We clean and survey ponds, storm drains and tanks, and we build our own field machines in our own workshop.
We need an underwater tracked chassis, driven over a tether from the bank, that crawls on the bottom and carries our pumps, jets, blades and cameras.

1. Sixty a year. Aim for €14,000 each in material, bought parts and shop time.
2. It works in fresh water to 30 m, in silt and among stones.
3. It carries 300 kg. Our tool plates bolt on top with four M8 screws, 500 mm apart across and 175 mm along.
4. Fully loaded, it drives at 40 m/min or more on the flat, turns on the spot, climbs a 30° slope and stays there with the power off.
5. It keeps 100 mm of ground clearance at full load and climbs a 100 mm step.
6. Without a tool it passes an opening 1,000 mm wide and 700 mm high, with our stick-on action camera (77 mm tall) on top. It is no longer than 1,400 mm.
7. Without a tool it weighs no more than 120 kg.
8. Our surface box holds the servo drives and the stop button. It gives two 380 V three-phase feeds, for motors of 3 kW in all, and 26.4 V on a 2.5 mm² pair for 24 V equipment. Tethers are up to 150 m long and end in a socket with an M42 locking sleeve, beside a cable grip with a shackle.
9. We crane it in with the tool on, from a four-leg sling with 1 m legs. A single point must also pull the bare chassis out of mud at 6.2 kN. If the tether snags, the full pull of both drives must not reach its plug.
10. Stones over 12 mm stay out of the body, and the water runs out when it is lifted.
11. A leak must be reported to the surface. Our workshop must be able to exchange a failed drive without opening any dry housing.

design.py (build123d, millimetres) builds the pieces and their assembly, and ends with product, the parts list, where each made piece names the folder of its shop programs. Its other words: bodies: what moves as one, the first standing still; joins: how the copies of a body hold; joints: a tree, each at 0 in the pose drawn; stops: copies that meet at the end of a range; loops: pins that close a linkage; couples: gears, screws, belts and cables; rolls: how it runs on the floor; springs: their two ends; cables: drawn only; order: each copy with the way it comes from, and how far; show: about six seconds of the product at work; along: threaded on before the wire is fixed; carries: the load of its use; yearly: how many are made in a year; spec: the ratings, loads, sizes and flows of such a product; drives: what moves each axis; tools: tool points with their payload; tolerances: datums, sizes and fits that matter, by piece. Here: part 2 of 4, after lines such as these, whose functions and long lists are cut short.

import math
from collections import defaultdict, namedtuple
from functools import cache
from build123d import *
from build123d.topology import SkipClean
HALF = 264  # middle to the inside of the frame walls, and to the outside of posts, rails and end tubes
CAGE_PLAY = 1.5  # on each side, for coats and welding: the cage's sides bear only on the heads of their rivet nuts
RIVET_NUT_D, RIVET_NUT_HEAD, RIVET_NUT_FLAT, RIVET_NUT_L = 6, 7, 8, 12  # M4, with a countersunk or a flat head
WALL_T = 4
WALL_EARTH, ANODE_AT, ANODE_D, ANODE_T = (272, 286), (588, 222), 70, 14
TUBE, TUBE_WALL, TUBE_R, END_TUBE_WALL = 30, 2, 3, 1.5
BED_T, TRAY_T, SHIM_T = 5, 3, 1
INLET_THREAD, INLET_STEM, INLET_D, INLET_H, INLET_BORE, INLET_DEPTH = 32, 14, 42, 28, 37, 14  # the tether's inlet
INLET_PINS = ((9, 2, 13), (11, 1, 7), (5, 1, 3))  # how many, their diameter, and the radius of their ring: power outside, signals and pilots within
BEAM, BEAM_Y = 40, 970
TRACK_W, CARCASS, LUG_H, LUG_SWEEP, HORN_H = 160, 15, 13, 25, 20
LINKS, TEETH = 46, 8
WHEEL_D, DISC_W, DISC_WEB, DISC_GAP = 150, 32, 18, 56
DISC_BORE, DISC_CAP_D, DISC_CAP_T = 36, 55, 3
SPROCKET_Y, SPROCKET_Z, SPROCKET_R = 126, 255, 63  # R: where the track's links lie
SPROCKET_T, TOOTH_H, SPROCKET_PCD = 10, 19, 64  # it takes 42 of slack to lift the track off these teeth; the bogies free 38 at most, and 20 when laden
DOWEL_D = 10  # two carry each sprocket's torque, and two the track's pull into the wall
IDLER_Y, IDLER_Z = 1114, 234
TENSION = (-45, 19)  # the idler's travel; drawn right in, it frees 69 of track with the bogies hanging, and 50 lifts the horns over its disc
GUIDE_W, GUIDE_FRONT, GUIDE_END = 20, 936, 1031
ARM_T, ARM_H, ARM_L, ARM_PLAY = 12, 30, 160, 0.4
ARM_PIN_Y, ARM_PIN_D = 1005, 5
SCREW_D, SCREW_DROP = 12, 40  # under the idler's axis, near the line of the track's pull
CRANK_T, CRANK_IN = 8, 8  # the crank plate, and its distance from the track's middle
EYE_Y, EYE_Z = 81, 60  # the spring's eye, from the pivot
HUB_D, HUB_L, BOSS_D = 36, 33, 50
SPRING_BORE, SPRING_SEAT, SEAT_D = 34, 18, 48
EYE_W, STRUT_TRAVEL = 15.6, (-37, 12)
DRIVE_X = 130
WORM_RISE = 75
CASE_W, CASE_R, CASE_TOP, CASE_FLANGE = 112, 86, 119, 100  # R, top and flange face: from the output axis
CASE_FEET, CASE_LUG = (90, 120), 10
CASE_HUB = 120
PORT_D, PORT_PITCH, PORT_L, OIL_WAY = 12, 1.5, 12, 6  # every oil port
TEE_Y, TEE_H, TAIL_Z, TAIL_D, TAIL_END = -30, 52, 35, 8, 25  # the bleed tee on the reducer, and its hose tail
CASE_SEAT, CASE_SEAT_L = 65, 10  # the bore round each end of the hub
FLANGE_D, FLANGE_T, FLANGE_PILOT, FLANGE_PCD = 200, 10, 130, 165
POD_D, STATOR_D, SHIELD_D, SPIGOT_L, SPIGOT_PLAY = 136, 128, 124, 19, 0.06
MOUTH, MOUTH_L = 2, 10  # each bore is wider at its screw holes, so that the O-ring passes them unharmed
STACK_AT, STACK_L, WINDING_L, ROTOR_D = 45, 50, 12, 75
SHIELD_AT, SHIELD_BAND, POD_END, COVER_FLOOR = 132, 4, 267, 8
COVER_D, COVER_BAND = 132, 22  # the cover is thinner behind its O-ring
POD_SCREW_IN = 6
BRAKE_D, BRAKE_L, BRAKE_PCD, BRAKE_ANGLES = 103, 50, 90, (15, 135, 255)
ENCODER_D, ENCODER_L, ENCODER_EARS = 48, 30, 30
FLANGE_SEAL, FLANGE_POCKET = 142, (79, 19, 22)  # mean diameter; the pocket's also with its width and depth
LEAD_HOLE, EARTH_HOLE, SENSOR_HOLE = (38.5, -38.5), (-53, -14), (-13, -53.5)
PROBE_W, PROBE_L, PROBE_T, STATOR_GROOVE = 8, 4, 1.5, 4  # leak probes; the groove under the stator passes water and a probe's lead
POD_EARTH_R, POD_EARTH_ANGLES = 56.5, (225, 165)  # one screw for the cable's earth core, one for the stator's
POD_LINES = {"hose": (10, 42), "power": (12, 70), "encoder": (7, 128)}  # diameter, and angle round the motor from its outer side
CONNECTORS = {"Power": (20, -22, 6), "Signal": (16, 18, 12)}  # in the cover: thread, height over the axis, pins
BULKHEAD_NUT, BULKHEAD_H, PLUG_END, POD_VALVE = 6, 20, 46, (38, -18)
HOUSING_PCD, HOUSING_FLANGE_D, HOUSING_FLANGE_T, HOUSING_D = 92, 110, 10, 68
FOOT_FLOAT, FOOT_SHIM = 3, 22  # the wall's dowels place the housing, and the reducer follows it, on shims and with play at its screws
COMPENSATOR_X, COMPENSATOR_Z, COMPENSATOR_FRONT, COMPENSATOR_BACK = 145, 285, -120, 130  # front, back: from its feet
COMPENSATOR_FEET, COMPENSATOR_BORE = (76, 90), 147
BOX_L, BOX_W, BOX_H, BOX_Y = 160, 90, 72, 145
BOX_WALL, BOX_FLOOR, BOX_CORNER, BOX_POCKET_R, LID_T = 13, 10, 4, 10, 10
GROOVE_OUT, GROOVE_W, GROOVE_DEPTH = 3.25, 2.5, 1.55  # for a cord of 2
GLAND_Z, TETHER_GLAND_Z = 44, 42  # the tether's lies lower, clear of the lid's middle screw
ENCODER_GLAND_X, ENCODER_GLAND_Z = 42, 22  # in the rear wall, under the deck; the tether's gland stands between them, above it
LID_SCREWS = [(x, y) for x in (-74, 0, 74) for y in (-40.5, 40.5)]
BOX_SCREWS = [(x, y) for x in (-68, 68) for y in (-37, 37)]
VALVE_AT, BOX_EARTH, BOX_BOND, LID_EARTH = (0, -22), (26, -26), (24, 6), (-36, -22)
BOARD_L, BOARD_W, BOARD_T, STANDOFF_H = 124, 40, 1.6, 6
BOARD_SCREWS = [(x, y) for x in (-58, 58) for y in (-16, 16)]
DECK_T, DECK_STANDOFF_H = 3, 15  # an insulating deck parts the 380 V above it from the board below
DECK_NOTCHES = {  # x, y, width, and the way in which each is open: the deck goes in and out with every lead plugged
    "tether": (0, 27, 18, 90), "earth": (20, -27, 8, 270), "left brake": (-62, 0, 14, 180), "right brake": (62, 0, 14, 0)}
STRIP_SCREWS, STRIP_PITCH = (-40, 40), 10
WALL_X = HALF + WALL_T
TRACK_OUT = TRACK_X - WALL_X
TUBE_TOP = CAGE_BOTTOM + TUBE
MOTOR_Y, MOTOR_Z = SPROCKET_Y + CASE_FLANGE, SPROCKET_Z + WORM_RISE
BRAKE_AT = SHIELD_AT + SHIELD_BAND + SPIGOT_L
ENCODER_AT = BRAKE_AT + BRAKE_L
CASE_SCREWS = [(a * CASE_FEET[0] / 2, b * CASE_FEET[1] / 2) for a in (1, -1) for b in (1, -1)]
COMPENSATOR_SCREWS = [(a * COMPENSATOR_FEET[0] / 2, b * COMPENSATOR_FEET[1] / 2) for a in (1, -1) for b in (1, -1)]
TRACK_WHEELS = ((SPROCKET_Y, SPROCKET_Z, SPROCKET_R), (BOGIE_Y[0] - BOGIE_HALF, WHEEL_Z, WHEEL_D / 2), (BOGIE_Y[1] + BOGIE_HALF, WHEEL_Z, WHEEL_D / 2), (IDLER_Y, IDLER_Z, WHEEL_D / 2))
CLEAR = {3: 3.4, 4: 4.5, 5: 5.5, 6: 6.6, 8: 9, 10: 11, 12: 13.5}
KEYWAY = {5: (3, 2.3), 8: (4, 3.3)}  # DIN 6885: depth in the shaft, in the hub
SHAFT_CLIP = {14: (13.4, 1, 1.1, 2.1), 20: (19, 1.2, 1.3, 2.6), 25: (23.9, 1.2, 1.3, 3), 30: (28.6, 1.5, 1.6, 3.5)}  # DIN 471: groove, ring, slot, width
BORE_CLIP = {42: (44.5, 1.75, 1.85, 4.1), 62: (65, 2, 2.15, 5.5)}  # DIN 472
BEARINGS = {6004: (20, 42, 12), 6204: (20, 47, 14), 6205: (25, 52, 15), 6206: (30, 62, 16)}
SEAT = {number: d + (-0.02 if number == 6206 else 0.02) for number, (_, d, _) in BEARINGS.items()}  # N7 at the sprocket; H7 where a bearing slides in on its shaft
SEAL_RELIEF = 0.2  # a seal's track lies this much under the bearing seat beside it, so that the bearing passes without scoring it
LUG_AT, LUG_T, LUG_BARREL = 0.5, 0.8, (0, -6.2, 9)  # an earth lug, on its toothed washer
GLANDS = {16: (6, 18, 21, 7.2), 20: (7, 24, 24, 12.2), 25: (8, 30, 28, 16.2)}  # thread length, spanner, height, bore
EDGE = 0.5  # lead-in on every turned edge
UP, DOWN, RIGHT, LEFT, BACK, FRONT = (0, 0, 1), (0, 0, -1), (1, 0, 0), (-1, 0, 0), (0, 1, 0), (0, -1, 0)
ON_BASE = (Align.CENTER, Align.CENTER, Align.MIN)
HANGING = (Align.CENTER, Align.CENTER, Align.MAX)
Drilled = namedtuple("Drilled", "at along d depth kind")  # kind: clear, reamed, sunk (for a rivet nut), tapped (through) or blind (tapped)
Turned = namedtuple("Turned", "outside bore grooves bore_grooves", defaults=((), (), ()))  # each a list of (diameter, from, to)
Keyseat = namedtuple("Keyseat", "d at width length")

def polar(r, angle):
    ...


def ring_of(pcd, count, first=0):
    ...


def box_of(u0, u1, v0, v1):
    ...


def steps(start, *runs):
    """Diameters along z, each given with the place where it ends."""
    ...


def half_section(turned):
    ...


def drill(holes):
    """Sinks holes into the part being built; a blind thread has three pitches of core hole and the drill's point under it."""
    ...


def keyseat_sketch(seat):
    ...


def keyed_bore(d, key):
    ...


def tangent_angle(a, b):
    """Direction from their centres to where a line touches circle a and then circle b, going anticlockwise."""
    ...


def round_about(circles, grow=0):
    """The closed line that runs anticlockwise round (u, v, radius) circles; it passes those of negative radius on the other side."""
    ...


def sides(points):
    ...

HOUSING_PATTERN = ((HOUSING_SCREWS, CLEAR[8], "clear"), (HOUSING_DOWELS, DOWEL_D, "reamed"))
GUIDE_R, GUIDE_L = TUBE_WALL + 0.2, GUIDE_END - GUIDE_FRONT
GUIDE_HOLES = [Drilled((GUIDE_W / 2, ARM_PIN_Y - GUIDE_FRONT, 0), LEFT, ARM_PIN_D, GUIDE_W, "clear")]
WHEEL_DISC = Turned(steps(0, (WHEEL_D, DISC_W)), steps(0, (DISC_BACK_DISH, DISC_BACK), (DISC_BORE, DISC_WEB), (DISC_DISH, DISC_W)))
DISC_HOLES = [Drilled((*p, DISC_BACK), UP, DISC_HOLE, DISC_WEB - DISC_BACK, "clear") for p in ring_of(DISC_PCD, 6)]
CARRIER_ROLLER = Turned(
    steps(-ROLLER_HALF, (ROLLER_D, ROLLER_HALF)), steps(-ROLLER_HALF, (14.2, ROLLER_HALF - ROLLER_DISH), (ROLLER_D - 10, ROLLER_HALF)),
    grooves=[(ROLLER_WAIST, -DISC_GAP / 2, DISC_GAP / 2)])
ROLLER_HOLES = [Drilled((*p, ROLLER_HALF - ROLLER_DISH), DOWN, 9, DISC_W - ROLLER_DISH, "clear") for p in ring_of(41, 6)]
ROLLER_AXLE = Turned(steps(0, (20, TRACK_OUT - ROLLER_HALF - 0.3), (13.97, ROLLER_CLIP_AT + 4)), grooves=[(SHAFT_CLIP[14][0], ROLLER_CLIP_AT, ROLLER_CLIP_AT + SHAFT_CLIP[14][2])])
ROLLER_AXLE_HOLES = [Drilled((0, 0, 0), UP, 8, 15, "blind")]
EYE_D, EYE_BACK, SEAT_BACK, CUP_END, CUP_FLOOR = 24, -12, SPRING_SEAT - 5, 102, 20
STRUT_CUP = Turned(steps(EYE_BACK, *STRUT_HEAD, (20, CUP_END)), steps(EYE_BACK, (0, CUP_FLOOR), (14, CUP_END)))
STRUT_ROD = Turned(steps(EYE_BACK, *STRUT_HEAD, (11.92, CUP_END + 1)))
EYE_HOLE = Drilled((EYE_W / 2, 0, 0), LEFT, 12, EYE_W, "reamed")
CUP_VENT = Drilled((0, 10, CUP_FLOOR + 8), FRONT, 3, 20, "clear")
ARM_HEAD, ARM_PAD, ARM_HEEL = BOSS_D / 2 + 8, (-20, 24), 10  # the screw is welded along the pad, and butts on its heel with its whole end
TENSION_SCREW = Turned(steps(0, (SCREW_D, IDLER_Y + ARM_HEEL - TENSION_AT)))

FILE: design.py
@cache
def make_wheel_cap():
    """The axle's bolt clamps it on the hub, metal to metal."""
    with BuildPart() as cap:
        with BuildSketch():
            Circle(DISC_CAP_D / 2)
            Circle(CLEAR[8] / 2, mode=Mode.SUBTRACT)
        extrude(amount=DISC_CAP_T)
    return cap.part


@cache
def make_wheel_disc():
    with BuildPart() as disc:
        revolve(half_section(WHEEL_DISC), Axis.Z)
        drill(DISC_HOLES)
    return disc.part


@cache
def make_carrier_roller():
    with BuildPart() as roller:
        revolve(half_section(CARRIER_ROLLER), Axis.Z)
        drill(ROLLER_HOLES)
    return roller.part


@cache
def make_roller_axle():
    with BuildPart() as axle:
        revolve(half_section(ROLLER_AXLE), Axis.Z)
        drill(ROLLER_AXLE_HOLES)
    return axle.part


def flats(across, start, end):
    """Cuts two flats, square to x, on the part being built."""
    with Locations([(s * (across / 2 + 5), 0, start) for s in (1, -1)]):
        Box(10, 30, end - start, align=ON_BASE, mode=Mode.SUBTRACT)


@cache
def make_strut_cup():
    with BuildPart() as cup:
        revolve(half_section(STRUT_CUP), Axis.Z)
        flats(EYE_W, EYE_BACK, SEAT_BACK)
        drill([EYE_HOLE, CUP_VENT])
    return cup.part


@cache
def make_strut_rod():
    with BuildPart() as rod:
        revolve(half_section(STRUT_ROD), Axis.Z)
        flats(EYE_W, EYE_BACK, SEAT_BACK)
        drill([EYE_HOLE])
    return rod.part


SPRING_FITTED = 2 * (EYE_Y - SPRING_SEAT)


@cache
def make_spring(wire):
    with BuildPart() as spring:
        Cylinder(SPRING_BORE / 2 + wire, SPRING_FITTED, align=ON_BASE)
        Cylinder(SPRING_BORE / 2, SPRING_FITTED, align=ON_BASE, mode=Mode.SUBTRACT)
    return spring.part


@cache
def make_idler_arm():
    with BuildPart() as arm:
        with BuildSketch(Plane.YZ) as face:
            Circle(ARM_HEAD)
            Rectangle(ARM_L, ARM_H, align=(Align.MAX, Align.CENTER))
            fillet(face.vertices().filter_by_position(Axis.X, -BOSS_D, 0), 4)
            Polygon(*box_of(*ARM_PAD, SCREW_D / 2 - SCREW_DROP, 0), align=None)
            Polygon(*box_of(ARM_HEEL, ARM_PAD[1], -SCREW_D / 2 - SCREW_DROP - 3, 0), align=None)
            Circle(BOSS_D / 2 + 0.2, mode=Mode.SUBTRACT)
            with Locations((ARM_PIN_Y - IDLER_Y - sum(TENSION) / 2, 0)):
                RectangleRounded(TENSION[1] - TENSION[0] + ARM_PIN_D + 0.1, ARM_PIN_D + 4, 2, mode=Mode.SUBTRACT)  # the guide's pin ends the travel
        extrude(amount=ARM_T / 2, both=True)
    return arm.part


@cache
def make_guide_liner():
    with BuildPart() as liner:
        with BuildSketch(Plane.XZ):
            RectangleRounded(GUIDE_W - 2 * TUBE_WALL - 0.2, BEAM - 2 * TUBE_WALL - 0.2, 1)
            Rectangle(ARM_T + ARM_PLAY, ARM_H + ARM_PLAY, mode=Mode.SUBTRACT)
        extrude(amount=-GUIDE_L)
        drill([hole._replace(d=hole.d + 0.2) for hole in GUIDE_HOLES])
    return liner.part


@cache
def make_tension_screw():
    with BuildPart() as screw:
        revolve(half_section(TENSION_SCREW), Axis.Z)
    return screw.part


# Final drive, from the wall's outer face. The housing is piloted in the reducer, in place of its hub seal, and shares its oil.
# Dowels take the track's pull into the wall, and the torque into the sprocket. All clamped faces are masked in coating, and go together with sealant.
# Housing and wall, and sprocket and hub, are screwed together while their dowel holes are drilled and reamed; each pair is numbered, and stays a pair.

OUTPUT_BEARING_AT = -(WALL_T + BEARINGS[6206][2]) / 2  # in the wall's own plane, so that the track's pull doesn't bend it
OUTPUT_SHOULDER = OUTPUT_BEARING_AT + BEARINGS[6206][2]
HUB_SEAT = 71
SPROCKET_AT = TRACK_OUT - SPROCKET_T / 2 - HUB_SEAT
SPROCKET_HUB_L, SPROCKET_PILOT, SPROCKET_FLANGE_T = 45, 44, 8
REDUCER_AT = DRIVE_X - WALL_X
HOUSING_BACK, HOUSING_NOSE = REDUCER_AT + CASE_HUB / 2 - CASE_SEAT_L + 1, 24
HOUSING_RING_AT = HOUSING_BACK + 4
OUTPUT_SEALS = (HOUSING_NOSE - 15.5, HOUSING_NOSE - 8)
BEARING_HOUSING = Turned(
    steps(HOUSING_BACK, (CASE_SEAT - 0.05, OUTPUT_BEARING_AT - 4), (HOUSING_D, 0), (HOUSING_FLANGE_D, HOUSING_FLANGE_T), (70, HOUSING_NOSE)),
    steps(HOUSING_BACK, (56, OUTPUT_BEARING_AT), (SEAT[6206], HOUSING_NOSE)),
    grooves=[(CASE_SEAT - 3, HOUSING_RING_AT - 1.35, HOUSING_RING_AT + 1.35)], bore_grooves=[(BORE_CLIP[62][0], OUTPUT_SHOULDER, OUTPUT_SHOULDER + BORE_CLIP[62][2])])
HOUSING_HOLES, HOUSING_DOWEL_HOLES = ([Drilled((*p, HOUSING_FLANGE_T), DOWN, d, HOUSING_FLANGE_T, kind) for p in places] for places, d, kind in HOUSING_PATTERN)
OUTPUT_END = HUB_SEAT + SPROCKET_HUB_L - 1
OUTPUT_SHAFT = Turned(
    steps(REDUCER_AT - 25, (27.97, REDUCER_AT + CASE_HUB / 2 + 2), (29.5, OUTPUT_BEARING_AT - 5), (30.01, OUTPUT_SHOULDER), (35, HUB_SEAT), (27.97, OUTPUT_END)),
    grooves=[(SHAFT_CLIP[30][0], OUTPUT_BEARING_AT - SHAFT_CLIP[30][2], OUTPUT_BEARING_AT)])
OUTPUT_KEYS = (Keyseat(28, REDUCER_AT + 14, 8, 63), Keyseat(28, HUB_SEAT + SPROCKET_HUB_L / 2, 8, 40))
OUTPUT_HOLES = [Drilled((0, 0, OUTPUT_END), DOWN, 10, 18, "blind")]
SPROCKET_HUB = Turned(steps(0, (50, SPROCKET_AT - SPROCKET_FLANGE_T), (82, SPROCKET_AT), (SPROCKET_PILOT - 0.05, SPROCKET_HUB_L)), steps(0, (28, SPROCKET_HUB_L)))
SPROCKET_SCREWS, SPROCKET_DOWELS = ring_of(SPROCKET_PCD, 4, 45), ring_of(SPROCKET_PCD, 2)
SPROCKET_HUB_HOLES = [Drilled((*p, SPROCKET_AT), DOWN, 8, SPROCKET_FLANGE_T, "tapped") for p in SPROCKET_SCREWS]
HUB_DOWEL_HOLES = [Drilled((*p, SPROCKET_AT), DOWN, DOWEL_D, SPROCKET_FLANGE_T, "reamed") for p in SPROCKET_DOWELS]
SPROCKET_HOLES = [Drilled((*p, SPROCKET_T), DOWN, CLEAR[8], SPROCKET_T, "clear") for p in SPROCKET_SCREWS]
SPROCKET_DOWEL_HOLES = [Drilled((*p, SPROCKET_T), DOWN, DOWEL_D, SPROCKET_T, "reamed") for p in SPROCKET_DOWELS]
DOWEL_L = SPROCKET_FLANGE_T + SPROCKET_T


@cache
def make_bearing_housing():
    with BuildPart() as housing:
        revolve(half_section(BEARING_HOUSING), Axis.Z)
        drill(HOUSING_HOLES + HOUSING_DOWEL_HOLES)
    return housing.part


@cache
def make_output_shaft():
    with BuildPart() as shaft:
        revolve(half_section(OUTPUT_SHAFT), Axis.Z)
        for seat in OUTPUT_KEYS:
            extrude(keyseat_sketch(seat), amount=seat.width, mode=Mode.SUBTRACT)
        drill(OUTPUT_HOLES)
    return shaft.part


@cache
def make_sprocket_hub():
    with BuildPart() as hub:
        revolve(half_section(SPROCKET_HUB), Axis.Z)
        extrude(keyed_bore(28, 8), amount=SPROCKET_HUB_L, mode=Mode.SUBTRACT)
        drill(SPROCKET_HUB_HOLES + HUB_DOWEL_HOLES)
    return hub.part


@cache
def make_sprocket():
    tip = SPROCKET_R + TOOTH_H
    with BuildPart() as sprocket:
        with BuildSketch() as face:
            Circle(SPROCKET_R)
            with PolarLocations(0, TEETH):
                Polygon((SPROCKET_R - 3, -12), (tip, -6), (tip, 6), (SPROCKET_R - 3, 12), align=None)
            fillet([v for v in face.vertices() if abs(math.hypot(v.X, v.Y) - SPROCKET_R) < 0.01], 5.5)
            fillet([v for v in face.vertices() if math.hypot(v.X, v.Y) > tip], 3)
            Circle(SPROCKET_PILOT / 2, mode=Mode.SUBTRACT)
            with PolarLocations(44, 2, 90):
                Circle(12, mode=Mode.SUBTRACT)  # lets mud through
        extrude(amount=SPROCKET_T)
        drill(SPROCKET_HOLES + SPROCKET_DOWEL_HOLES)
    return sprocket.part


# Sealed motor, from its flange face
# An O-ring shuts the flange and the reducer has no input seal, so the rotor's seals stand in compensated oil and never meet water or silt.

O_RING_DEPTH, O_RING_W = 2.35, 4  # groove for a cord of 3
FLANGE_BACK = FLANGE_T + SPIGOT_L
FRONT_BEARING_AT = FLANGE_BACK - BEARINGS[6205][2]
WAVE_H = 1.5  # the front bearing floats on a wave washer; the rear one locates the shaft
SEAL_SEAT = FRONT_BEARING_AT - WAVE_H - 1.5  # a lip here backs the seals against the oil's pressure
REAR_BEARING_AT = BRAKE_AT - 4 - BEARINGS[6204][2]
COVER_AT = SHIELD_AT + SHIELD_BAND
O_RINGS = ((STATOR_D, FLANGE_BACK - 5), (SHIELD_D, SHIELD_AT - SPIGOT_L + 5), (STATOR_D, BRAKE_AT - 5))  # bore, place
O_RING_GROOVES = [(d - 2 * O_RING_DEPTH, z - O_RING_W / 2, z + O_RING_W / 2) for d, z in O_RINGS]
POD_SCREWS = (FLANGE_T + POD_SCREW_IN, SHIELD_AT - POD_SCREW_IN, COVER_AT + POD_SCREW_IN)
FLANGE_SCREWS = ring_of(FLANGE_PCD, 4, 45)
BRAKE_SCREWS = [polar(BRAKE_PCD / 2, a) for a in BRAKE_ANGLES]
POD_EARTHS = [polar(POD_EARTH_R, a) for a in POD_EARTH_ANGLES]


def radial(d, z, size, depth, kind):
    """Four holes that enter a diameter d at z, on the wet side of an O-ring."""
    return [Drilled((x, y, z), (-2 * x / d, -2 * y / d, 0), size, depth, kind) for x, y in ring_of(d, 4)]


def collar(bore):
    """The part of a spigot that fills a bore's mouth."""
    return bore + MOUTH - 0.1


COLLAR_L = MOUTH_L - 0.5
MOTOR_FLANGE = Turned(
    steps(-3.5, (FLANGE_PILOT - 0.03, 0), (FLANGE_D, FLANGE_T), (collar(STATOR_D), FLANGE_T + COLLAR_L), (STATOR_D - SPIGOT_PLAY, FLANGE_BACK)),
    steps(-3.5, (40, SEAL_SEAT), (33, FRONT_BEARING_AT - WAVE_H), (SEAT[6205], FLANGE_BACK)), O_RING_GROOVES[:1])
MOTOR_FLANGE_HOLES = [Drilled((*p, 0), UP, CLEAR[10], FLANGE_T, "clear") for p in FLANGE_SCREWS] + radial(collar(STATOR_D), POD_SCREWS[0], 5, 10, "blind")
STATOR_HOUSING = Turned(
    steps(FLANGE_T, (POD_D, SHIELD_AT)),
    steps(FLANGE_T, (STATOR_D + MOUTH, FLANGE_T + MOUTH_L), (STATOR_D, STACK_AT + STACK_L), (SHIELD_D, SHIELD_AT - MOUTH_L), (SHIELD_D + MOUTH, SHIELD_AT)))
STATOR_HOUSING_HOLES = [hole for z in POD_SCREWS[:2] for hole in radial(POD_D, z, CLEAR[5], 8, "clear")]
BEARING_SHIELD = Turned(
    steps(SHIELD_AT - SPIGOT_L, (SHIELD_D - SPIGOT_PLAY, SHIELD_AT - COLLAR_L), (collar(SHIELD_D), SHIELD_AT), (POD_D, COVER_AT),
          (collar(STATOR_D), COVER_AT + COLLAR_L), (STATOR_D - SPIGOT_PLAY, BRAKE_AT)),
    steps(SHIELD_AT - SPIGOT_L, (98, REAR_BEARING_AT), (SEAT[6204], BRAKE_AT - 4), (38, BRAKE_AT)), O_RING_GROOVES[1:])
BEARING_SHIELD_HOLES = [
    *radial(collar(SHIELD_D), POD_SCREWS[1], 5, 8, "blind"), *radial(collar(STATOR_D), POD_SCREWS[2], 5, 10, "blind"),
    *(Drilled((*p, BRAKE_AT), DOWN, 5, 11.5, "blind") for p in BRAKE_SCREWS),
    *(Drilled((*p, BRAKE_AT), DOWN, 4, 5.8, "blind") for p in POD_EARTHS),
    *(Drilled((*p, BRAKE_AT), DOWN, d, 2 * SPIGOT_L + SHIELD_BAND, "clear") for p, d in ((LEAD_HOLE, 6.5), (EARTH_HOLE, 4), (SENSOR_HOLE, 5)))]
MOTOR_COVER = Turned(
    steps(COVER_AT, (POD_D, COVER_AT + COVER_BAND), (COVER_D, POD_END)), steps(COVER_AT, (STATOR_D + MOUTH, COVER_AT + MOUTH_L), (STATOR_D, POD_END - COVER_FLOOR), (0, POD_END)))
MOTOR_COVER_HOLES = radial(POD_D, POD_SCREWS[2], CLEAR[5], 8, "clear")
MOTOR_COVER_PORTS = {f"{name} bulkhead": Drilled((0, v, POD_END), DOWN, d, COVER_FLOOR, "tapped") for name, (d, v, _) in CONNECTORS.items()}
MOTOR_COVER_PORTS["Test valve"] = Drilled((*POD_VALVE, POD_END), DOWN, 10, COVER_FLOOR, "tapped")
PROBES = (  # on the floor behind each O-ring, lower than the winding: before the stator, behind it, and in the cover
    (0, -STATOR_D / 2, FLANGE_BACK + 3), (0, -SHIELD_D / 2, SHIELD_AT - SPIGOT_L - 3), (0, -STATOR_D / 2, ENCODER_AT + ENCODER_L))
ROTOR_AT, ROTOR_L = STACK_AT - 2, STACK_L + 4
ROTOR_SHAFT = Turned(steps(
    -50, (23.98, -4), (25 - SEAL_RELIEF, FRONT_BEARING_AT - 1), (25.01, FLANGE_BACK), (32.5, ROTOR_AT), (29.96, ROTOR_AT + ROTOR_L),
    (26, REAR_BEARING_AT), (20.01, BRAKE_AT - 2), (13.98, ENCODER_AT - 4), (11.97, ENCODER_AT + ENCODER_L - 8)))
ROTOR_KEYS = (Keyseat(24, -27, 8, 40), Keyseat(14, BRAKE_AT + 17, 5, 16))


@cache
def make_motor_flange():
    with BuildPart() as flange:
        revolve(half_section(MOTOR_FLANGE), Axis.Z)
        for face, (d, width, depth) in ((Plane.XY, (FLANGE_SEAL, GROOVE_W, GROOVE_DEPTH)), (Plane((0, 0, FLANGE_BACK), z_dir=DOWN), FLANGE_POCKET)):
            with BuildSketch(face):
                Circle((d + width) / 2)
                Circle((d - width) / 2, mode=Mode.SUBTRACT)
            extrude(amount=depth, mode=Mode.SUBTRACT)
        drill(MOTOR_FLANGE_HOLES)
    return flange.part


@cache
def make_stator_housing():
    with BuildPart() as housing:
        revolve(half_section(STATOR_HOUSING), Axis.Z)
        drill(STATOR_HOUSING_HOLES)
    return housing.part


@cache
def make_bearing_shield():
    with BuildPart() as shield:
        revolve(half_section(BEARING_SHIELD), Axis.Z)
        drill(BEARING_SHIELD_HOLES)
    return shield.part


@cache
def make_motor_cover():
    with BuildPart() as cover:
        revolve(half_section(MOTOR_COVER), Axis.Z)
        drill([*MOTOR_COVER_HOLES, *MOTOR_COVER_PORTS.values()])
    return cover.part


@cache
def make_rotor_shaft():
    with BuildPart() as shaft:
        revolve(half_section(ROTOR_SHAFT), Axis.Z)
        for seat in ROTOR_KEYS:
            extrude(keyseat_sketch(seat), amount=seat.width, mode=Mode.SUBTRACT)
    return shaft.part


# Junction box

POCKET = (BOX_L - 2 * BOX_WALL, BOX_W - 2 * BOX_WALL, BOX_POCKET_R)
BOX_GLANDS = [
    *(((s * BOX_L / 2, 0, GLAND_Z), (s, 0, 0), 20) for s in (1, -1)), ((0, BOX_W / 2, TETHER_GLAND_Z), BACK, 25),
    *(((s * ENCODER_GLAND_X, BOX_W / 2, ENCODER_GLAND_Z), BACK, 16) for s in (1, -1))]
BOX_GLAND_HOLES = [Drilled(at, tuple(-c for c in way), d, BOX_WALL, "tapped") for at, way, d in BOX_GLANDS]
BOX_RIM_HOLES = [Drilled((*p, BOX_H), DOWN, 4, 12, "blind") for p in LID_SCREWS]
BOX_FLOOR_HOLES = [Drilled((*p, BOX_FLOOR), DOWN, 3, 6, "blind") for p in BOARD_SCREWS]
BOX_EARTH_HOLE = Drilled((*BOX_EARTH, BOX_FLOOR), DOWN, 4, 5.8, "blind")
BOX_BOND_HOLE = Drilled((BOX_BOND[0], BOX_W / 2, BOX_BOND[1]), FRONT, 4, 10, "blind")  # outside, for the strap to the frame
BOX_FOOT_HOLES = [Drilled((*p, 0), UP, 5, 11, "blind") for p in BOX_SCREWS]
LID_HOLES = [Drilled((*p, LID_T), DOWN, CLEAR[4], LID_T, "clear") for p in LID_SCREWS] + [Drilled((*VALVE_AT, LID_T), DOWN, 10, LID_T, "tapped")]
LID_EARTH_HOLE = Drilled((*LID_EARTH, 0), UP, 4, 5.8, "blind")
TRAY_SCREWS = [(s * (DRIVE_X + CASE_FEET[0] / 2), SPROCKET_Y - BOX_Y + b * CASE_FEET[1] / 2) for s in (1, -1) for b in (1, -1)]


def round_pocket(out):
    """Length, width and corner radius of a line that runs round the box's pocket."""
    return POCKET[0] + 2 * out, POCKET[1] + 2 * out, POCKET[2] + out


@cache
def make_junction_box():
    with BuildPart() as box:
        with BuildSketch():
            RectangleRounded(BOX_L, BOX_W, BOX_CORNER)
        extrude(amount=BOX_H)
        with BuildSketch(Plane.XY.offset(BOX_H)):
            RectangleRounded(*POCKET)
        extrude(amount=BOX_FLOOR - BOX_H, mode=Mode.SUBTRACT)
        with BuildSketch(Plane.XY.offset(BOX_H)):
            RectangleRounded(*round_pocket(GROOVE_OUT + GROOVE_W / 2))
            RectangleRounded(*round_pocket(GROOVE_OUT - GROOVE_W / 2), mode=Mode.SUBTRACT)
        extrude(amount=-GROOVE_DEPTH, mode=Mode.SUBTRACT)
        drill(BOX_GLAND_HOLES + BOX_RIM_HOLES + BOX_FLOOR_HOLES + BOX_FOOT_HOLES + [BOX_EARTH_HOLE, BOX_BOND_HOLE])
    return box.part


@cache
def make_box_lid():
    with BuildPart() as lid:
        with BuildSketch():
            RectangleRounded(BOX_L, BOX_W, BOX_CORNER)
        extrude(amount=LID_T)
        drill([*LID_HOLES, LID_EARTH_HOLE])
    return lid.part


@cache
def make_box_tray():
    with BuildPart() as tray:
        with BuildSketch():
            with Locations((0, SPROCKET_Y - BOX_Y)):
                RectangleRounded(2 * TRAY_SCREWS[0][0] + 26, CASE_FEET[1] + 26, 8)
                RectangleRounded(116, CASE_FEET[1] - 14, 12, mode=Mode.SUBTRACT)
                with GridLocations(2 * DRIVE_X - 6, 0, 2, 1):
                    RectangleRounded(70, CASE_FEET[1] - 4, 12, mode=Mode.SUBTRACT)
            for d, places in ((10, TRAY_SCREWS), (5, BOX_SCREWS)):
                with Locations(places):
                    Circle(CLEAR[d] / 2, mode=Mode.SUBTRACT)
        extrude(amount=-TRAY_T)
    return tray.part


@cache
def make_terminal_deck():
    with BuildPart() as deck:
        with BuildSketch():
            RectangleRounded(*round_pocket(-0.5))
            with Locations(BOARD_SCREWS, [(x, 0) for x in STRIP_SCREWS]):
                Circle(CLEAR[3] / 2, mode=Mode.SUBTRACT)
            for x, y, width, way in DECK_NOTCHES.values():
                with Locations(Vector(x, y) + Vector(*polar(width, way))):
                    SlotCenterToCenter(2 * width, width, rotation=way, mode=Mode.SUBTRACT)
        extrude(amount=DECK_T)
    return deck.part


@cache
def make_junction_board():
    with BuildPart() as board:
        with BuildSketch():
            Rectangle(BOARD_L, BOARD_W)
            with Locations(BOARD_SCREWS):
                Circle(1.6, mode=Mode.SUBTRACT)
        extrude(amount=BOARD_T)
    return board.part


# Bought units

TRACK_PITCH = (round_about(TRACK_WHEELS).length - 2 * math.pi * SPROCKET_R) / (LINKS - TEETH)
CORD_DEPTH = TEETH * TRACK_PITCH / (2 * math.pi) - SPROCKET_R
FIRST_TOOTH = tangent_angle(*TRACK_WHEELS[:2])


def block(base, top, z0, z1):
    """A tapered block between two outlines whose sides are parallel."""
    low, high = [(*p, z0) for p in base], [(*p, z1) for p in top]
    walls = [(a, b, d, c) for (a, b), (c, d) in zip(sides(low), sides(high))]
    return Solid(Shell([Face(Wire.make_polygon(corners)) for corners in (low[::-1], high, *walls)]))


def chevron(inner, knee, outer, front, back):
    sweep = (outer - knee) * math.tan(math.radians(LUG_SWEEP))
    return [(inner, front), (knee, front), (outer, front + sweep), (outer, back + sweep), (knee, back), (inner, back)]

@cache
def make_track():
    """Rubber on steel cords. Each steel link carries two guide horns and two lugs; the sprocket's teeth enter the pockets between links."""
    # cords and links aren't drawn apart from the rubber
    line, back, tread = round_about(TRACK_WHEELS, CORD_DEPTH), CARCASS - CORD_DEPTH, CARCASS + LUG_H - CORD_DEPTH

    def links(shift):
        places = [(line @ t, line % t) for t in ((k + shift) / LINKS for k in range(LINKS))]
        return [Plane((0, p.X, p.Y), x_dir=RIGHT, z_dir=(0, t.Y, -t.X)) for p, t in places]

    lug_base, lug_top = chevron(10, 26, 79, -28, 2), chevron(14, 25, 62, -22, -5)
    horn_base, horn_top = box_of(9, 25, -13, 13), box_of(11, 20, -5, 5)
    both = lambda base, top, z0, z1: [block(*([(s * u, v) for u, v in o] for o in (base, top)), z0, z1) for s in (1, -1)]
    link = both(lug_base, lug_top, back - 2, tread) + both(horn_base, horn_top, 3 - CORD_DEPTH, -CORD_DEPTH - HORN_H)
    cleat = block(box_of(-8, 8, -12, 12), box_of(-6, 6, -7, 7), back - 1, tread - 1.5)
    with BuildPart() as track:
        with BuildSketch(Plane.YZ):
            add(Face(round_about(TRACK_WHEELS, CARCASS)))
            add(Face(round_about(TRACK_WHEELS)), mode=Mode.SUBTRACT)
        extrude(amount=TRACK_W / 2, both=True)
        with Locations(*links(0)):
            Box(15, 29, 2 * CARCASS, mode=Mode.SUBTRACT)
        add([place * solid for place in links(0.5) for solid in (*link, cleat)])
        with Locations((0, WHEEL_D, 0)):  # the lugs flatten where they meet the floor
            Box(2 * TRACK_W, 2 * IDLER_Y, LUG_H, align=HANGING, mode=Mode.SUBTRACT)
    return track.part


@cache
def make_reducer_case():
    worm = Plane((0, 0, WORM_RISE), x_dir=LEFT, z_dir=BACK)
    with BuildPart() as case:
        with BuildSketch(Plane.YZ) as side:
            Polygon(*box_of(-CASE_R, CASE_R, -CASE_R, CASE_TOP), align=None)
            fillet(side.vertices(), 6)
        extrude(amount=CASE_W / 2, both=True)
        for s in (1, -1):
            with BuildSketch(Plane.YZ.offset(s * CASE_W / 2)):  # hollows between the cooling ribs
                with Locations((0, 85)):
                    with GridLocations(0, 11, 1, 3):
                        SlotOverall(140, 7)
                with GridLocations(2 * CASE_R - 26, 22, 2, 3):
                    RectangleRounded(14, 16, 3)
            extrude(amount=-s * 6, mode=Mode.SUBTRACT)
        with BuildSketch(Plane.YZ):
            Circle(62)
        extrude(amount=CASE_W / 2 + 4, both=True)
        with BuildSketch(worm.offset(-CASE_R)):  # panels in the end face
            for v, h in ((-56, 30), (-110, 64)):
                with Locations((0, v)):
                    RectangleRounded(58, h, 6)
            with Locations([(x, y - WORM_RISE) for x, y in CASE_SCREWS], [(s * CASE_FEET[0] / 2, 30) for s in (1, -1)]):
                Circle(4.5)
        extrude(amount=7, mode=Mode.SUBTRACT)
        with Locations(worm.offset(CASE_R)):
            Cylinder(44, CASE_FLANGE - CASE_R, align=ON_BASE)
        with Locations(worm.offset(CASE_FLANGE)):
            Cylinder(FLANGE_D / 2, 12, align=HANGING)
            Cylinder(FLANGE_PILOT / 2, 4, align=HANGING, mode=Mode.SUBTRACT)
        with Locations(worm):
            Cylinder(17.55, 2 * CASE_FLANGE, mode=Mode.SUBTRACT)
            Cylinder(26, 80.4, mode=Mode.SUBTRACT)
            with GridLocations(0, 44, 1, 2):  # the open bearings pass oil and air to the motor's seals; they are drawn as holes
                Cylinder(OIL_WAY / 2, CASE_FLANGE, align=ON_BASE, mode=Mode.SUBTRACT)
        with Locations(worm.offset(-CASE_R)):
            Cylinder(25, 7, align=ON_BASE, mode=Mode.SUBTRACT)
        with Locations(Plane.YZ):
            Cylinder(22.55, CASE_HUB, mode=Mode.SUBTRACT)
            Cylinder(66, 30.4, mode=Mode.SUBTRACT)
            with Locations([(0, 0, s * (CASE_HUB - CASE_SEAT_L) / 2) for s in (1, -1)]):
                Cylinder(CASE_SEAT / 2, CASE_SEAT_L, mode=Mode.SUBTRACT)
            with GridLocations(0, 54, 1, 2):  # and to both ends of the hub
                Cylinder(OIL_WAY / 2, CASE_HUB, mode=Mode.SUBTRACT)
        with Locations([(math.copysign(CASE_W / 2, x), y, z) for x, y in CASE_SCREWS for z in (CASE_LUG + 12 - CASE_R, CASE_TOP - CASE_LUG - 12)]):
            Box(50, 40, 24, mode=Mode.SUBTRACT)  # room for a nut and its spanner behind each lug
        drill([*CASE_FOOT_HOLES, *CASE_TOP_HOLES, *CASE_FLANGE_HOLES, CASE_VENT, CASE_DRAIN])
    return case.part


CASE_FOOT_HOLES, CASE_TOP_HOLES = ([Drilled((*p, z), way, CLEAR[10], CASE_LUG, "clear") for p in CASE_SCREWS] for z, way in ((-CASE_R, UP), (CASE_TOP, DOWN)))
CASE_FLANGE_HOLES = [Drilled((u, CASE_FLANGE, WORM_RISE + v), FRONT, 10, 12, "tapped") for u, v in FLANGE_SCREWS]
CASE_VENT, CASE_DRAIN = (Drilled(at, way, PORT_D, 22, "tapped") for at, way in (((0, TEE_Y, CASE_TOP), DOWN), ((0, 0, -CASE_R), UP)))
TEE_PORT = Drilled((0, 0, TEE_H), DOWN, PORT_D, PORT_L + 2, "tapped")


@cache
def make_bleed_tee():
    """The highest point of a drive's oil: its tail takes the compensator's hose, and the plug in its top lets the air out."""
    with BuildPart() as tee:
        add(hexagon_prism(19, TEE_H))
        Cylinder(PORT_D / 2, PORT_L, align=HANGING)
        with Locations(Plane((0, 0, TAIL_Z), z_dir=RIGHT)):
            Cylinder(TAIL_D / 2, TAIL_END, align=ON_BASE)
            Cylinder(OIL_WAY / 2 - 0.5, TAIL_END, align=ON_BASE, mode=Mode.SUBTRACT)
        Cylinder(OIL_WAY / 2, 2 * TEE_H, mode=Mode.SUBTRACT)
        drill([TEE_PORT])
    return tee.part


@cache
def make_oil_plug():
    with BuildPart() as plug:
        Cylinder(8.5, 3, align=ON_BASE)
        Cylinder(PORT_D / 2, PORT_L, align=HANGING)
        with Locations((0, 0, -4)):
            add(hexagon_prism(6, 7), mode=Mode.SUBTRACT)
    return plug.part


@cache
def make_fill_valve():
    with BuildPart() as valve:
        add(hexagon_prism(17, 7))
        Cylinder(7, 24, align=ON_BASE)
        fillet(valve.edges().sort_by(Axis.Z)[-1], 2)
        Cylinder(PORT_D / 2, PORT_L, align=HANGING)
        Cylinder(OIL_WAY / 2, 2 * PORT_L, mode=Mode.SUBTRACT)
    return valve.part


@cache
def make_foot_shim():
    with BuildPart() as shim:
        with BuildSketch():
            RectangleRounded(FOOT_SHIM, FOOT_SHIM, 2)
            with Locations((-FOOT_SHIM / 2, 0)):
                SlotCenterToCenter(FOOT_SHIM, CLEAR[10], mode=Mode.SUBTRACT)
        extrude(amount=SHIM_T)
    return shim.part


@cache
def make_reducer_cap():
    with BuildPart() as cap:
        revolve(half_section(Turned(steps(0, (50, 6)))), Axis.Z)
    return cap.part


@cache
def make_reducer_cover():  # shuts the hub's inner end; its O-ring and screws are left out
    with BuildPart() as cover:
        revolve(half_section(Turned(steps(2 - CASE_SEAT_L, (CASE_SEAT, 0), (CASE_SEAT + 7, 3)), steps(2 - CASE_SEAT_L, (CASE_SEAT - 6, 1), (0, 3)))), Axis.Z)
    return cover.part


@cache
def make_worm():
    with BuildPart() as worm:
        revolve(half_section(Turned(steps(-CASE_FLANGE - 76, (35, -CASE_FLANGE - 40), (39, -CASE_FLANGE + 40), (35, -5)))), Axis.Z)
        extrude(keyed_bore(24, 8), amount=-52, mode=Mode.SUBTRACT)
    return worm.part


@cache
def make_worm_wheel():
    with BuildPart() as wheel:
        revolve(half_section(Turned(steps(-CASE_HUB / 2, (45, -15), (2 * WORM_RISE - 40, 15), (45, CASE_HUB / 2)))), Axis.Z)
        extrude(keyed_bore(28, 8), amount=CASE_HUB, both=True, mode=Mode.SUBTRACT)
    return wheel.part


@cache
def make_stator():
    with BuildPart() as stator:
        revolve(half_section(Turned(steps(0, (STATOR_D - 0.05, STACK_L)), steps(0, (ROTOR_D + 1.2, STACK_L)))), Axis.Z)
        with PolarLocations(ROTOR_D / 2, 12):
            Box(5, 2.5, STACK_L, align=ON_BASE, mode=Mode.SUBTRACT)  # slot mouths
        with Locations((0, -STATOR_D / 2, 0)):
            Box(STATOR_GROOVE, 2 * STATOR_GROOVE, STACK_L, align=ON_BASE, mode=Mode.SUBTRACT)
    return stator.part


@cache
def make_leak_probe():
    with BuildPart() as probe:
        with BuildSketch():
            with Locations((0, SHIELD_D / 2)):
                Circle(SHIELD_D / 2)
                Circle(SHIELD_D / 2 - PROBE_T, mode=Mode.SUBTRACT)
            Rectangle(PROBE_W, PROBE_W, mode=Mode.INTERSECT)
        extrude(amount=PROBE_L / 2, both=True)
    return probe.part


@cache
def make_winding_head():
    with BuildPart() as winding:
        with BuildSketch(Plane.XZ):
            with Locations((50, WINDING_L / 2)):
                RectangleRounded(19, WINDING_L, 3)
        revolve(axis=Axis.Z)
    return winding.part


@cache
def make_rotor():
    with BuildPart() as rotor:
        revolve(half_section(Turned(steps(0, (ROTOR_D, ROTOR_L)), steps(0, (30, ROTOR_L)))), Axis.Z)
        with PolarLocations(ROTOR_D / 2, 10):
            Box(7, 1.5, ROTOR_L, align=ON_BASE, mode=Mode.SUBTRACT)  # between the magnets
    return rotor.part


ENCODER_SCREWS = ring_of(2 * ENCODER_EARS, 2)
BRAKE_HOLES = [Drilled((*p, BRAKE_L), DOWN, 3, 8, "tapped") for p in ENCODER_SCREWS]


@cache
def make_brake():
    with BuildPart() as brake:
        revolve(half_section(Turned(steps(0, (BRAKE_D, BRAKE_L)), steps(0, (31, 6.9), (82, 14.1), (31, BRAKE_L)), [(BRAKE_D - 4, 7, 14), (BRAKE_D - 4, 20, 20.5)])), Axis.Z)
        drill(BRAKE_HOLES + [Drilled((*p, 0), UP, 5.3, BRAKE_L, "clear") for p in BRAKE_SCREWS])
    return brake.part


@cache
def make_brake_disc():
    with BuildPart() as disc:
        revolve(half_section(Turned(steps(7, (79, 14), (30, 27)))), Axis.Z)
        extrude(keyed_bore(14, 5), amount=BRAKE_L, mode=Mode.SUBTRACT)
    return disc.part


@cache
def make_encoder():
    with BuildPart() as encoder:
        with BuildSketch():
            SlotCenterToCenter(2 * ENCODER_EARS, 8)  # the spring tether
            Circle(ENCODER_D / 2 - 4)
            with Locations(ENCODER_SCREWS):
                Circle(CLEAR[3] / 2, mode=Mode.SUBTRACT)
        extrude(amount=1)
        with Locations((0, 0, 1)):
            Cylinder(ENCODER_D / 2, ENCODER_L - 1, align=ON_BASE)
        Cylinder(10.05, ENCODER_L - 4, align=ON_BASE, mode=Mode.SUBTRACT)
    return encoder.part


@cache
def make_encoder_hub():
    with BuildPart() as hub:
        revolve(half_section(Turned(steps(0, (20, ENCODER_L - 4.2)), steps(0, (12, ENCODER_L - 4.2)))), Axis.Z)
    return hub.part


COMPENSATOR_DROP = COMPENSATOR_Z - TUBE_TOP - TRAY_T
COMPENSATOR_HOLES = [Drilled((*p, -COMPENSATOR_DROP), UP, 6, 15, "tapped") for p in COMPENSATOR_SCREWS]
COMPENSATOR_PORT = (0, COMPENSATOR_FRONT - 14, 67)  # at the top, so that its air leaves by the hose
FILL_PORT = Drilled((0, COMPENSATOR_FRONT - PORT_L, -55), BACK, PORT_D, PORT_L + 3, "tapped")


@cache
def make_compensator():
    axis = Plane.XZ.offset(-(COMPENSATOR_FRONT + COMPENSATOR_BACK) / 2)
    with BuildPart() as can:
        with Locations(axis):
            Cylinder(76, COMPENSATOR_BACK - COMPENSATOR_FRONT - 16)
        with Locations((0, 0, -COMPENSATOR_DROP)):
            with GridLocations(0, COMPENSATOR_FEET[1], 1, 2):
                Box(COMPENSATOR_FEET[0] + 20, 16, 50, align=ON_BASE)
        with Locations(axis):
            Cylinder(COMPENSATOR_BORE / 2, COMPENSATOR_BACK - COMPENSATOR_FRONT, mode=Mode.SUBTRACT)
        with Locations(Plane.XZ.offset(-COMPENSATOR_BACK)):
            Cylinder(84, 8, align=ON_BASE)
            with Locations((0, 0, 3)):
                Cylinder(COMPENSATOR_BORE / 2, 5, align=ON_BASE, mode=Mode.SUBTRACT)
            Cylinder(5, 3, align=ON_BASE, mode=Mode.SUBTRACT)  # lets the water press on the bladder
        drill(COMPENSATOR_HOLES)
    return can.part


@cache
def make_compensator_cover():
    with BuildPart() as cover:
        with Locations(Plane.XZ.offset(-COMPENSATOR_FRONT)):
            Cylinder(86, 8, align=HANGING)
        fillet(cover.edges().filter_by(GeomType.CIRCLE).sort_by(Axis.Y)[0], 3)
        with Locations(Plane.XZ.offset(-COMPENSATOR_FRONT - 3)):
            Cylinder(COMPENSATOR_BORE / 2, 13, align=HANGING)
            Cylinder(COMPENSATOR_BORE / 2 - 2.5, 13, align=HANGING, mode=Mode.SUBTRACT)
        with Locations(Plane(COMPENSATOR_PORT, z_dir=BACK)):
            Cylinder(TAIL_D / 2, 14, align=ON_BASE)
            Cylinder(OIL_WAY / 2 - 0.5, 17, align=ON_BASE, mode=Mode.SUBTRACT)
        with Locations(Plane(FILL_PORT.at, z_dir=BACK)):
            Cylinder(10, PORT_L, align=ON_BASE)
        drill([FILL_PORT])
    return cover.part


CAMERA_W, CAMERA_D, CAMERA_H, CAMERA_FOOT = 46, 24, 44, 28


@cache
def make_camera_mount():
    with BuildPart() as mount:
        with BuildSketch():
            RectangleRounded(40, 22, 5)
        extrude(amount=4)
        Box(15, 14, CAMERA_FOOT, align=ON_BASE)
        with Locations(Plane.YZ.offset(-30)):
            with Locations((0, CAMERA_FOOT - 9)):
                Cylinder(3.5, 41, align=ON_BASE)  # thumb screw
                Cylinder(7, 8, align=ON_BASE)
    return mount.part


@cache
def make_camera_case():
    with BuildPart() as case:
        Box(CAMERA_W, CAMERA_D, CAMERA_H, align=ON_BASE)
        fillet(case.edges(), 3)
        with Locations((0, 0, 3)):
            Box(CAMERA_W - 6, CAMERA_D - 5, CAMERA_H - 6, align=ON_BASE, mode=Mode.SUBTRACT)
        with Locations((5, -CAMERA_D / 2, CAMERA_H / 2 + 2)):
            Box(26, 6, 28, mode=Mode.SUBTRACT)  # lens port
    return case.part


@cache
def make_camera():
    with BuildPart() as camera:
        with Locations((0, 0, 3)):
            Box(CAMERA_W - 6, CAMERA_D - 5, CAMERA_H - 6, align=ON_BASE)
        with Locations(Plane((5, 2.5 - CAMERA_D / 2, CAMERA_H / 2 + 2), x_dir=RIGHT, z_dir=FRONT)):
            Box(26, 28, 6, align=ON_BASE)
            with Locations((0, 0, 4)):
                Cylinder(8, 2, align=ON_BASE, mode=Mode.SUBTRACT)
    return camera.part


@cache
def make_camera_latch():
    with BuildPart() as latch:
        with Locations((2, 0, CAMERA_H)):
            Box(30, CAMERA_D - 4, 5, align=ON_BASE)
        chamfer(latch.edges().group_by(Axis.Z)[-1], 1.5)
    return latch.part


def hexagon_prism(across, height):
    with BuildPart() as prism:
        with BuildSketch():
            RegularPolygon(across / 2, 6, major_radius=False)
        extrude(amount=height)
    return prism.part


@cache
def make_gland(d):
    thread, across, height, bore = GLANDS[d]
    with BuildPart() as gland:
        Cylinder(across / 2 - 1, height, align=ON_BASE)
        fillet(gland.edges().sort_by(Axis.Z)[-1], 3)
        with Locations((0, 0, 0), (0, 0, height / 2 - 2)):
            add(hexagon_prism(across, height / 4))
        Cylinder(d / 2, thread, align=HANGING)
        Cylinder(bore / 2, 2 * height, mode=Mode.SUBTRACT)
    return gland.part


@cache
def make_tether_inlet():
    """The live half is the tether's socket; its sleeve screws on this shell."""
    with BuildPart() as inlet:
        add(hexagon_prism(INLET_D + 4, 8))
        Cylinder(INLET_D / 2, INLET_H, align=ON_BASE)
        Cylinder(INLET_THREAD / 2, INLET_STEM, align=HANGING)
        with Locations((0, 0, INLET_H - INLET_DEPTH)):
            Cylinder(INLET_BORE / 2, INLET_DEPTH, align=ON_BASE, mode=Mode.SUBTRACT)
            for count, d, r in INLET_PINS:
                with PolarLocations(r, count, 270):
                    Cylinder(d / 2, 10, align=ON_BASE)
            with Locations((0, INLET_BORE / 2 - 0.5)):
                Box(3, 2, INLET_DEPTH, align=ON_BASE)  # key
    return inlet.part


@cache
def make_bulkhead(name):  # the insulating insert isn't drawn apart from shell and pins
    """The motor's half of a connector, with the pins; the cable's plug screws on its shell."""
    d, _, pins = CONNECTORS[name]
    with BuildPart() as bulkhead:
        add(hexagon_prism(d + 4, BULKHEAD_NUT))
        Cylinder(d / 2, BULKHEAD_H, align=ON_BASE)
        Cylinder(d / 2, COVER_FLOOR, align=HANGING)
        with Locations((0, 0, BULKHEAD_NUT)):
            Cylinder(d / 2 - 2, BULKHEAD_H, align=ON_BASE, mode=Mode.SUBTRACT)
            with PolarLocations(d / 2 - 4.5, pins):
                Cylinder(6 / pins, 10, align=ON_BASE)
            with Locations((0, d / 2 - 2)):
                Box(2, 2, BULKHEAD_H - BULKHEAD_NUT, align=ON_BASE)  # key
    return bulkhead.part


@cache
def make_cable_plug(name):  # its contacts are left out
    d = CONNECTORS[name][0]
    with BuildPart() as plug:
        revolve(half_section(Turned(steps(BULKHEAD_NUT + 2, (d + 5, BULKHEAD_H + 6), (d - 2, PLUG_END)), steps(BULKHEAD_NUT + 2, (d, BULKHEAD_H), (0, PLUG_END)))), Axis.Z)
    return plug.part


@cache
def make_anode():
    with BuildPart() as anode:
        Cylinder(ANODE_D / 2, ANODE_T, align=ON_BASE)
        fillet(anode.edges().sort_by(Axis.Z)[-1], 8)
        drill([Drilled((0, 0, 0), UP, CLEAR[8], ANODE_T, "clear")])
    return anode.part


@cache
def make_test_valve():
    with BuildPart() as valve:
        add(hexagon_prism(16, 6))
        Cylinder(5, 7, align=HANGING)
        Cylinder(4, 14, align=ON_BASE)
        with Locations((0, 0, 11)):
            Box(22, 6, 5, align=ON_BASE)
    return valve.part


STRIP_H = 15


@cache
def make_terminal_strip():
    with BuildPart() as strip:
        Box(10 * STRIP_PITCH, 17, 5, align=ON_BASE)
        with GridLocations(STRIP_PITCH, 0, 10, 1):
            Box(4, 17, STRIP_H, align=ON_BASE)
        drill([Drilled((x, 0, 0), UP, CLEAR[3], 5, "clear") for x in STRIP_SCREWS])
    return strip.part


@cache
def make_earth_lug():
    with BuildPart() as lug:
        with BuildSketch():
            Circle(4)
            Rectangle(4, 8.2, align=(Align.CENTER, Align.MAX))
            Circle(2.15, mode=Mode.SUBTRACT)
        extrude(amount=LUG_T)
        with Locations(LUG_BARREL[:2]):
            Cylinder(1.7, LUG_BARREL[2], align=ON_BASE)
    return lug.part


@cache
def make_rivet_nut(flat_head):  # its plain neck folds into a collar behind the tube's wall, which is left out
    with BuildPart() as nut:
        Cylinder(RIVET_NUT_D / 2, RIVET_NUT_L, align=HANGING)
        if flat_head:
            Cylinder(RIVET_NUT_FLAT / 2, CAGE_PLAY, align=ON_BASE)
            chamfer(nut.edges().sort_by(Axis.Z)[-1], EDGE)  # the cage slides over it
        else:
            Cone(0, RIVET_NUT_HEAD / 2, RIVET_NUT_HEAD / 2, align=HANGING)
        Cylinder(2, RIVET_NUT_L - 1.5, align=HANGING, mode=Mode.SUBTRACT)
        Cylinder(2.35, 2 * RIVET_NUT_THREAD[0], mode=Mode.SUBTRACT)
    return nut.part


RIVET_NUT_THREAD = (4, RIVET_NUT_L - 1.5)


@cache
def make_wave_washer():  # 3.5 high when free; drawn as fitted
    wave = [(10 * k, (WAVE_H - 0.5) * (k % 2)) for k in range(-3, 4)]
    with BuildPart() as washer:
        with BuildSketch(Plane.XZ):
            with BuildLine():
                for lift in (0, 0.5):
                    for a, b in zip(wave, wave[1:]):
                        Spline((a[0], a[1] + lift), (b[0], b[1] + lift), tangents=((1, 0), (1, 0)))
                for u, v in (wave[0], wave[-1]):
                    Line((u, v), (u, v + 0.5))
            make_face()
        extrude(amount=30, both=True)
        Cylinder(25.5, 4 * WAVE_H, mode=Mode.INTERSECT)
        Cylinder(21, 4 * WAVE_H, mode=Mode.SUBTRACT)
    return washer.part


def pod_line(name):
    """Where a cable or the hose lies on the motor's cover, outward and up from its axis."""
    d, angle = POD_LINES[name]
    return polar((COVER_D + d) / 2 + 0.3, angle)


@cache
def make_cable_tie():
    held = [(0, 0, COVER_D / 2), *((*pod_line(name), d / 2 + 0.3) for name, (d, _) in POD_LINES.items())]
    with BuildPart() as tie:
        with BuildSketch(Plane.XZ):
            add(Face(round_about(held, 1.8)))
            add(Face(round_about(held)), mode=Mode.SUBTRACT)
        extrude(amount=3.8, both=True)
        with Locations((-COVER_D / 2 - 4.5, 0, 0)):
            Box(8, 12, 12)
    return tie.part


@cache
def make_standoff(height):
    with BuildPart() as standoff:
        add(hexagon_prism(5.5, height))
        Cylinder(1.5, 5, align=HANGING)
        drill([Drilled((0, 0, height), DOWN, 3, 5.2, "tapped")])
    return standoff.part


# Standard parts

@cache
def make_socket_screw(d, length):
    head, key = {3: (5.5, 2.5), 4: (7, 3), 5: (8.5, 4), 6: (10, 5), 8: (13, 6), 10: (16, 8)}[d]
    with BuildPart() as screw:
        Cylinder(head / 2, d, align=ON_BASE)
        Cylinder(d / 2, length, align=HANGING)
        with Locations((0, 0, 0.45 * d)):
            add(hexagon_prism(key, d), mode=Mode.SUBTRACT)
    return screw.part


@cache
def make_button_screw(d, length):
    head, key = {4: (7.6, 2.5), 5: (9.5, 3), 8: (14, 5)}[d]
    with BuildPart() as screw:
        with BuildSketch(Plane.XZ):
            with BuildLine():
                Polyline((0.2 * head, 0.55 * d), (0, 0.55 * d), (0, -length), (d / 2, -length), (d / 2, 0), (head / 2, 0), (head / 2, 0.08 * d))
                RadiusArc((head / 2, 0.08 * d), (0.2 * head, 0.55 * d), -0.55 * head)
            make_face()
        revolve(axis=Axis.Z)
        with Locations((0, 0, 0.22 * d)):
            add(hexagon_prism(key, d), mode=Mode.SUBTRACT)
    return screw.part


@cache
def make_hex_bolt(d, length):
    with BuildPart() as bolt:
        add(hexagon_prism(*{8: (13, 5.3), 10: (16, 6.4)}[d]))
        Cylinder(d / 2, length, align=HANGING)
    return bolt.part


@cache
def make_shoulder_screw():
    with BuildPart() as screw:
        revolve(half_section(Turned(steps(-16, (10, 0), (11.96, 2 * CRANK_IN), (18, 2 * CRANK_IN + 9)))), Axis.Z)
        with Locations((0, 0, 2 * CRANK_IN + 4.1)):
            add(hexagon_prism(6, 5), mode=Mode.SUBTRACT)
    return screw.part


@cache
def make_nut(d, across, height, collar=0):
    with BuildPart() as nut:
        add(hexagon_prism(across, height))
        Cylinder(0.47 * across, height + collar, align=ON_BASE)
        Cylinder(d / 2, height + collar, align=ON_BASE, mode=Mode.SUBTRACT)
    return nut.part


@cache
def make_ring(bore, d, height):
    with BuildPart() as ring:
        Cylinder(d / 2, height, align=ON_BASE)
        Cylinder(bore / 2, height, align=ON_BASE, mode=Mode.SUBTRACT)
    return ring.part


@cache
def make_bearing_ring(number, outer):
    bore, d, width = BEARINGS[number]
    split = bore + 0.32 * (d - bore)
    balls = (width / 3, 2 * width / 3)
    inner_ring = Turned(steps(0, (split, balls[0]), (split + 4, balls[1]), (split, width)), steps(0, (bore, width)))
    outer_ring = Turned(steps(0, (d, width)), steps(0, (split + 0.6, width)), bore_grooves=[(split + 4.04, balls[0] - 0.02, balls[1] + 0.02)])
    with BuildPart() as ring:
        revolve(half_section(outer_ring if outer else inner_ring), Axis.Z)
    return ring.part


@cache
def make_shaft_seal(bore, d):
    """7 wide, with a dust lip; the sprung lip faces +z."""
    r, out = bore / 2, d / 2
    with BuildPart() as seal:
        with BuildSketch(Plane.XZ):
            Polygon((out - 0.5, 0), (out, 0.7), (out, 6.3), (out - 0.5, 7), (out - 2, 7), (out - 2, 2), (r + 2.3, 2), (r + 2.5, 6.6), (r + 1.6, 6.6), (r, 5), (r + 1.4, 2), (r, 0.7), (r, 0.3), (r + 1.5, 0), align=None)
        revolve(axis=Axis.Z)
    return seal.part


@cache
def make_circlip(d):  # it thins towards its gap; the lugs are left off
    (groove, thick, _, width), way = (SHAFT_CLIP[d], 1) if d in SHAFT_CLIP else (BORE_CLIP[d], -1)
    seated, free = (0, groove / 2), (0.2 * way * width, groove / 2 + 0.8 * way * width)
    with BuildPart() as clip:
        with BuildSketch():
            for (v, r), mode in zip((free, seated)[::way], (Mode.ADD, Mode.SUBTRACT)):
                with Locations((0, v)):
                    Circle(r, mode=mode)
            Rectangle(d / 6, d, align=(Align.CENTER, Align.MAX), mode=Mode.SUBTRACT)
        extrude(amount=thick)
    return clip.part


@cache
def make_flanged_bush(bore, d, length, flange, thick):
    with BuildPart() as bush:
        revolve(half_section(Turned(steps(thick - length, (d, 0), (flange, thick)), steps(thick - length, (bore, thick)))), Axis.Z)
    return bush.part


@cache
def make_key(width, length):
    with BuildPart() as key:
        with BuildSketch():
            SlotOverall(length, width)
        extrude(amount={5: 5, 8: 7}[width])
    return key.part


@cache
def make_spring_pin():
    with BuildPart() as pin:
        revolve(half_section(Turned(steps(0, (ARM_PIN_D, GUIDE_W)), steps(0, (ARM_PIN_D - 2.4, GUIDE_W)))), Axis.Z)
        Box(ARM_PIN_D, 0.6, GUIDE_W, align=(Align.MIN, Align.CENTER, Align.MIN), mode=Mode.SUBTRACT)
    return pin.part


@cache
def make_dowel_pin():
    with BuildPart() as pin:
        Cylinder(DOWEL_D / 2, DOWEL_L, align=ON_BASE)
        chamfer(pin.edges().filter_by(GeomType.CIRCLE), 1)
    return pin.part


@cache
def make_o_ring(bore, cord):
    with BuildPart() as ring:
        Torus((bore + cord) / 2, cord / 2)
    return ring.part


@cache
def make_lid_seal():
    with BuildPart() as seal:
        with BuildSketch(mode=Mode.PRIVATE) as groove:
            RectangleRounded(*round_pocket(GROOVE_OUT))
        path = groove.sketch.wire()
        with BuildSketch(Plane(path @ 0, z_dir=path % 0)):
            Circle(1)
        sweep(path=path)
    return seal.part


# Assembly: the place of every copy, the body that carries it, and the step at which it goes in.
# Every screw that has no lock nut or lock washer goes in with medium threadlocker.

PLACES, BODIES = defaultdict(list), defaultdict(list, frame=[])
JOINS, JOINTS, STOPS, LOOPS, COUPLES, SPRINGS, DRIVES = ([] for _ in range(7))
SIDES = {1: "right", -1: "left"}
HERE, FLIP, HALF_TURN, ACROSS = Location(), Rot(180, 0, 0), Rot(0, 0, 180), Location(Plane.YZ)
POD_LUGS = [Pos(*p, BRAKE_AT) * Rot(0, 0, a - 180) for p, a in zip(POD_EARTHS, POD_EARTH_ANGLES)]
BOX_LUG, LID_LUG = Pos(*BOX_EARTH, BOX_FLOOR) * Rot(0, 0, -90), Pos(*LID_EARTH, BOX_H) * FLIP * Rot(0, 0, -90)
BOND_LUG, WALL_LUG = Location(Plane(BOX_BOND_HOLE.at, x_dir=UP, z_dir=BACK)), Location(Plane((HALF, *WALL_EARTH), x_dir=DOWN, z_dir=LEFT))


def spot(place, *point):
    return [round(c, 4) for c in (place * Pos(*point)).position]


def heading(place, way=UP):
    return [round(c, 4) for c in (place * Pos(way)).position - place.position]


def level(place, z, flipped=False):
    return place * Pos(0, 0, z) * (FLIP if flipped else HERE)


def facing(origin, way):
    return Location(Plane(origin, z_dir=way))


def on_wall(side, y, z):
    return Location(Plane((side * WALL_X, y, z), x_dir=(0, 0, -side), z_dir=(side, 0, 0)))


def motor_face(side):
    return Location(Plane((side * DRIVE_X, MOTOR_Y, MOTOR_Z), x_dir=LEFT, z_dir=BACK))


def bleed_tee(side):
    return Pos(side * DRIVE_X, SPROCKET_Y + TEE_Y, SPROCKET_Z + CASE_TOP) * Rot(0, 0, 90 - 60 * side)


def over(place, holes, above=0):
    """Where the heads of the screws for these holes lie."""
    return [place * facing(hole.at, -Vector(hole.along)) * Pos(0, 0, above) for hole in holes]


def in_keyseat(place, seat):
    return place * Location(Plane((seat.d / 2 - KEYWAY[seat.width][0], 0, seat.at), x_dir=UP, z_dir=RIGHT))
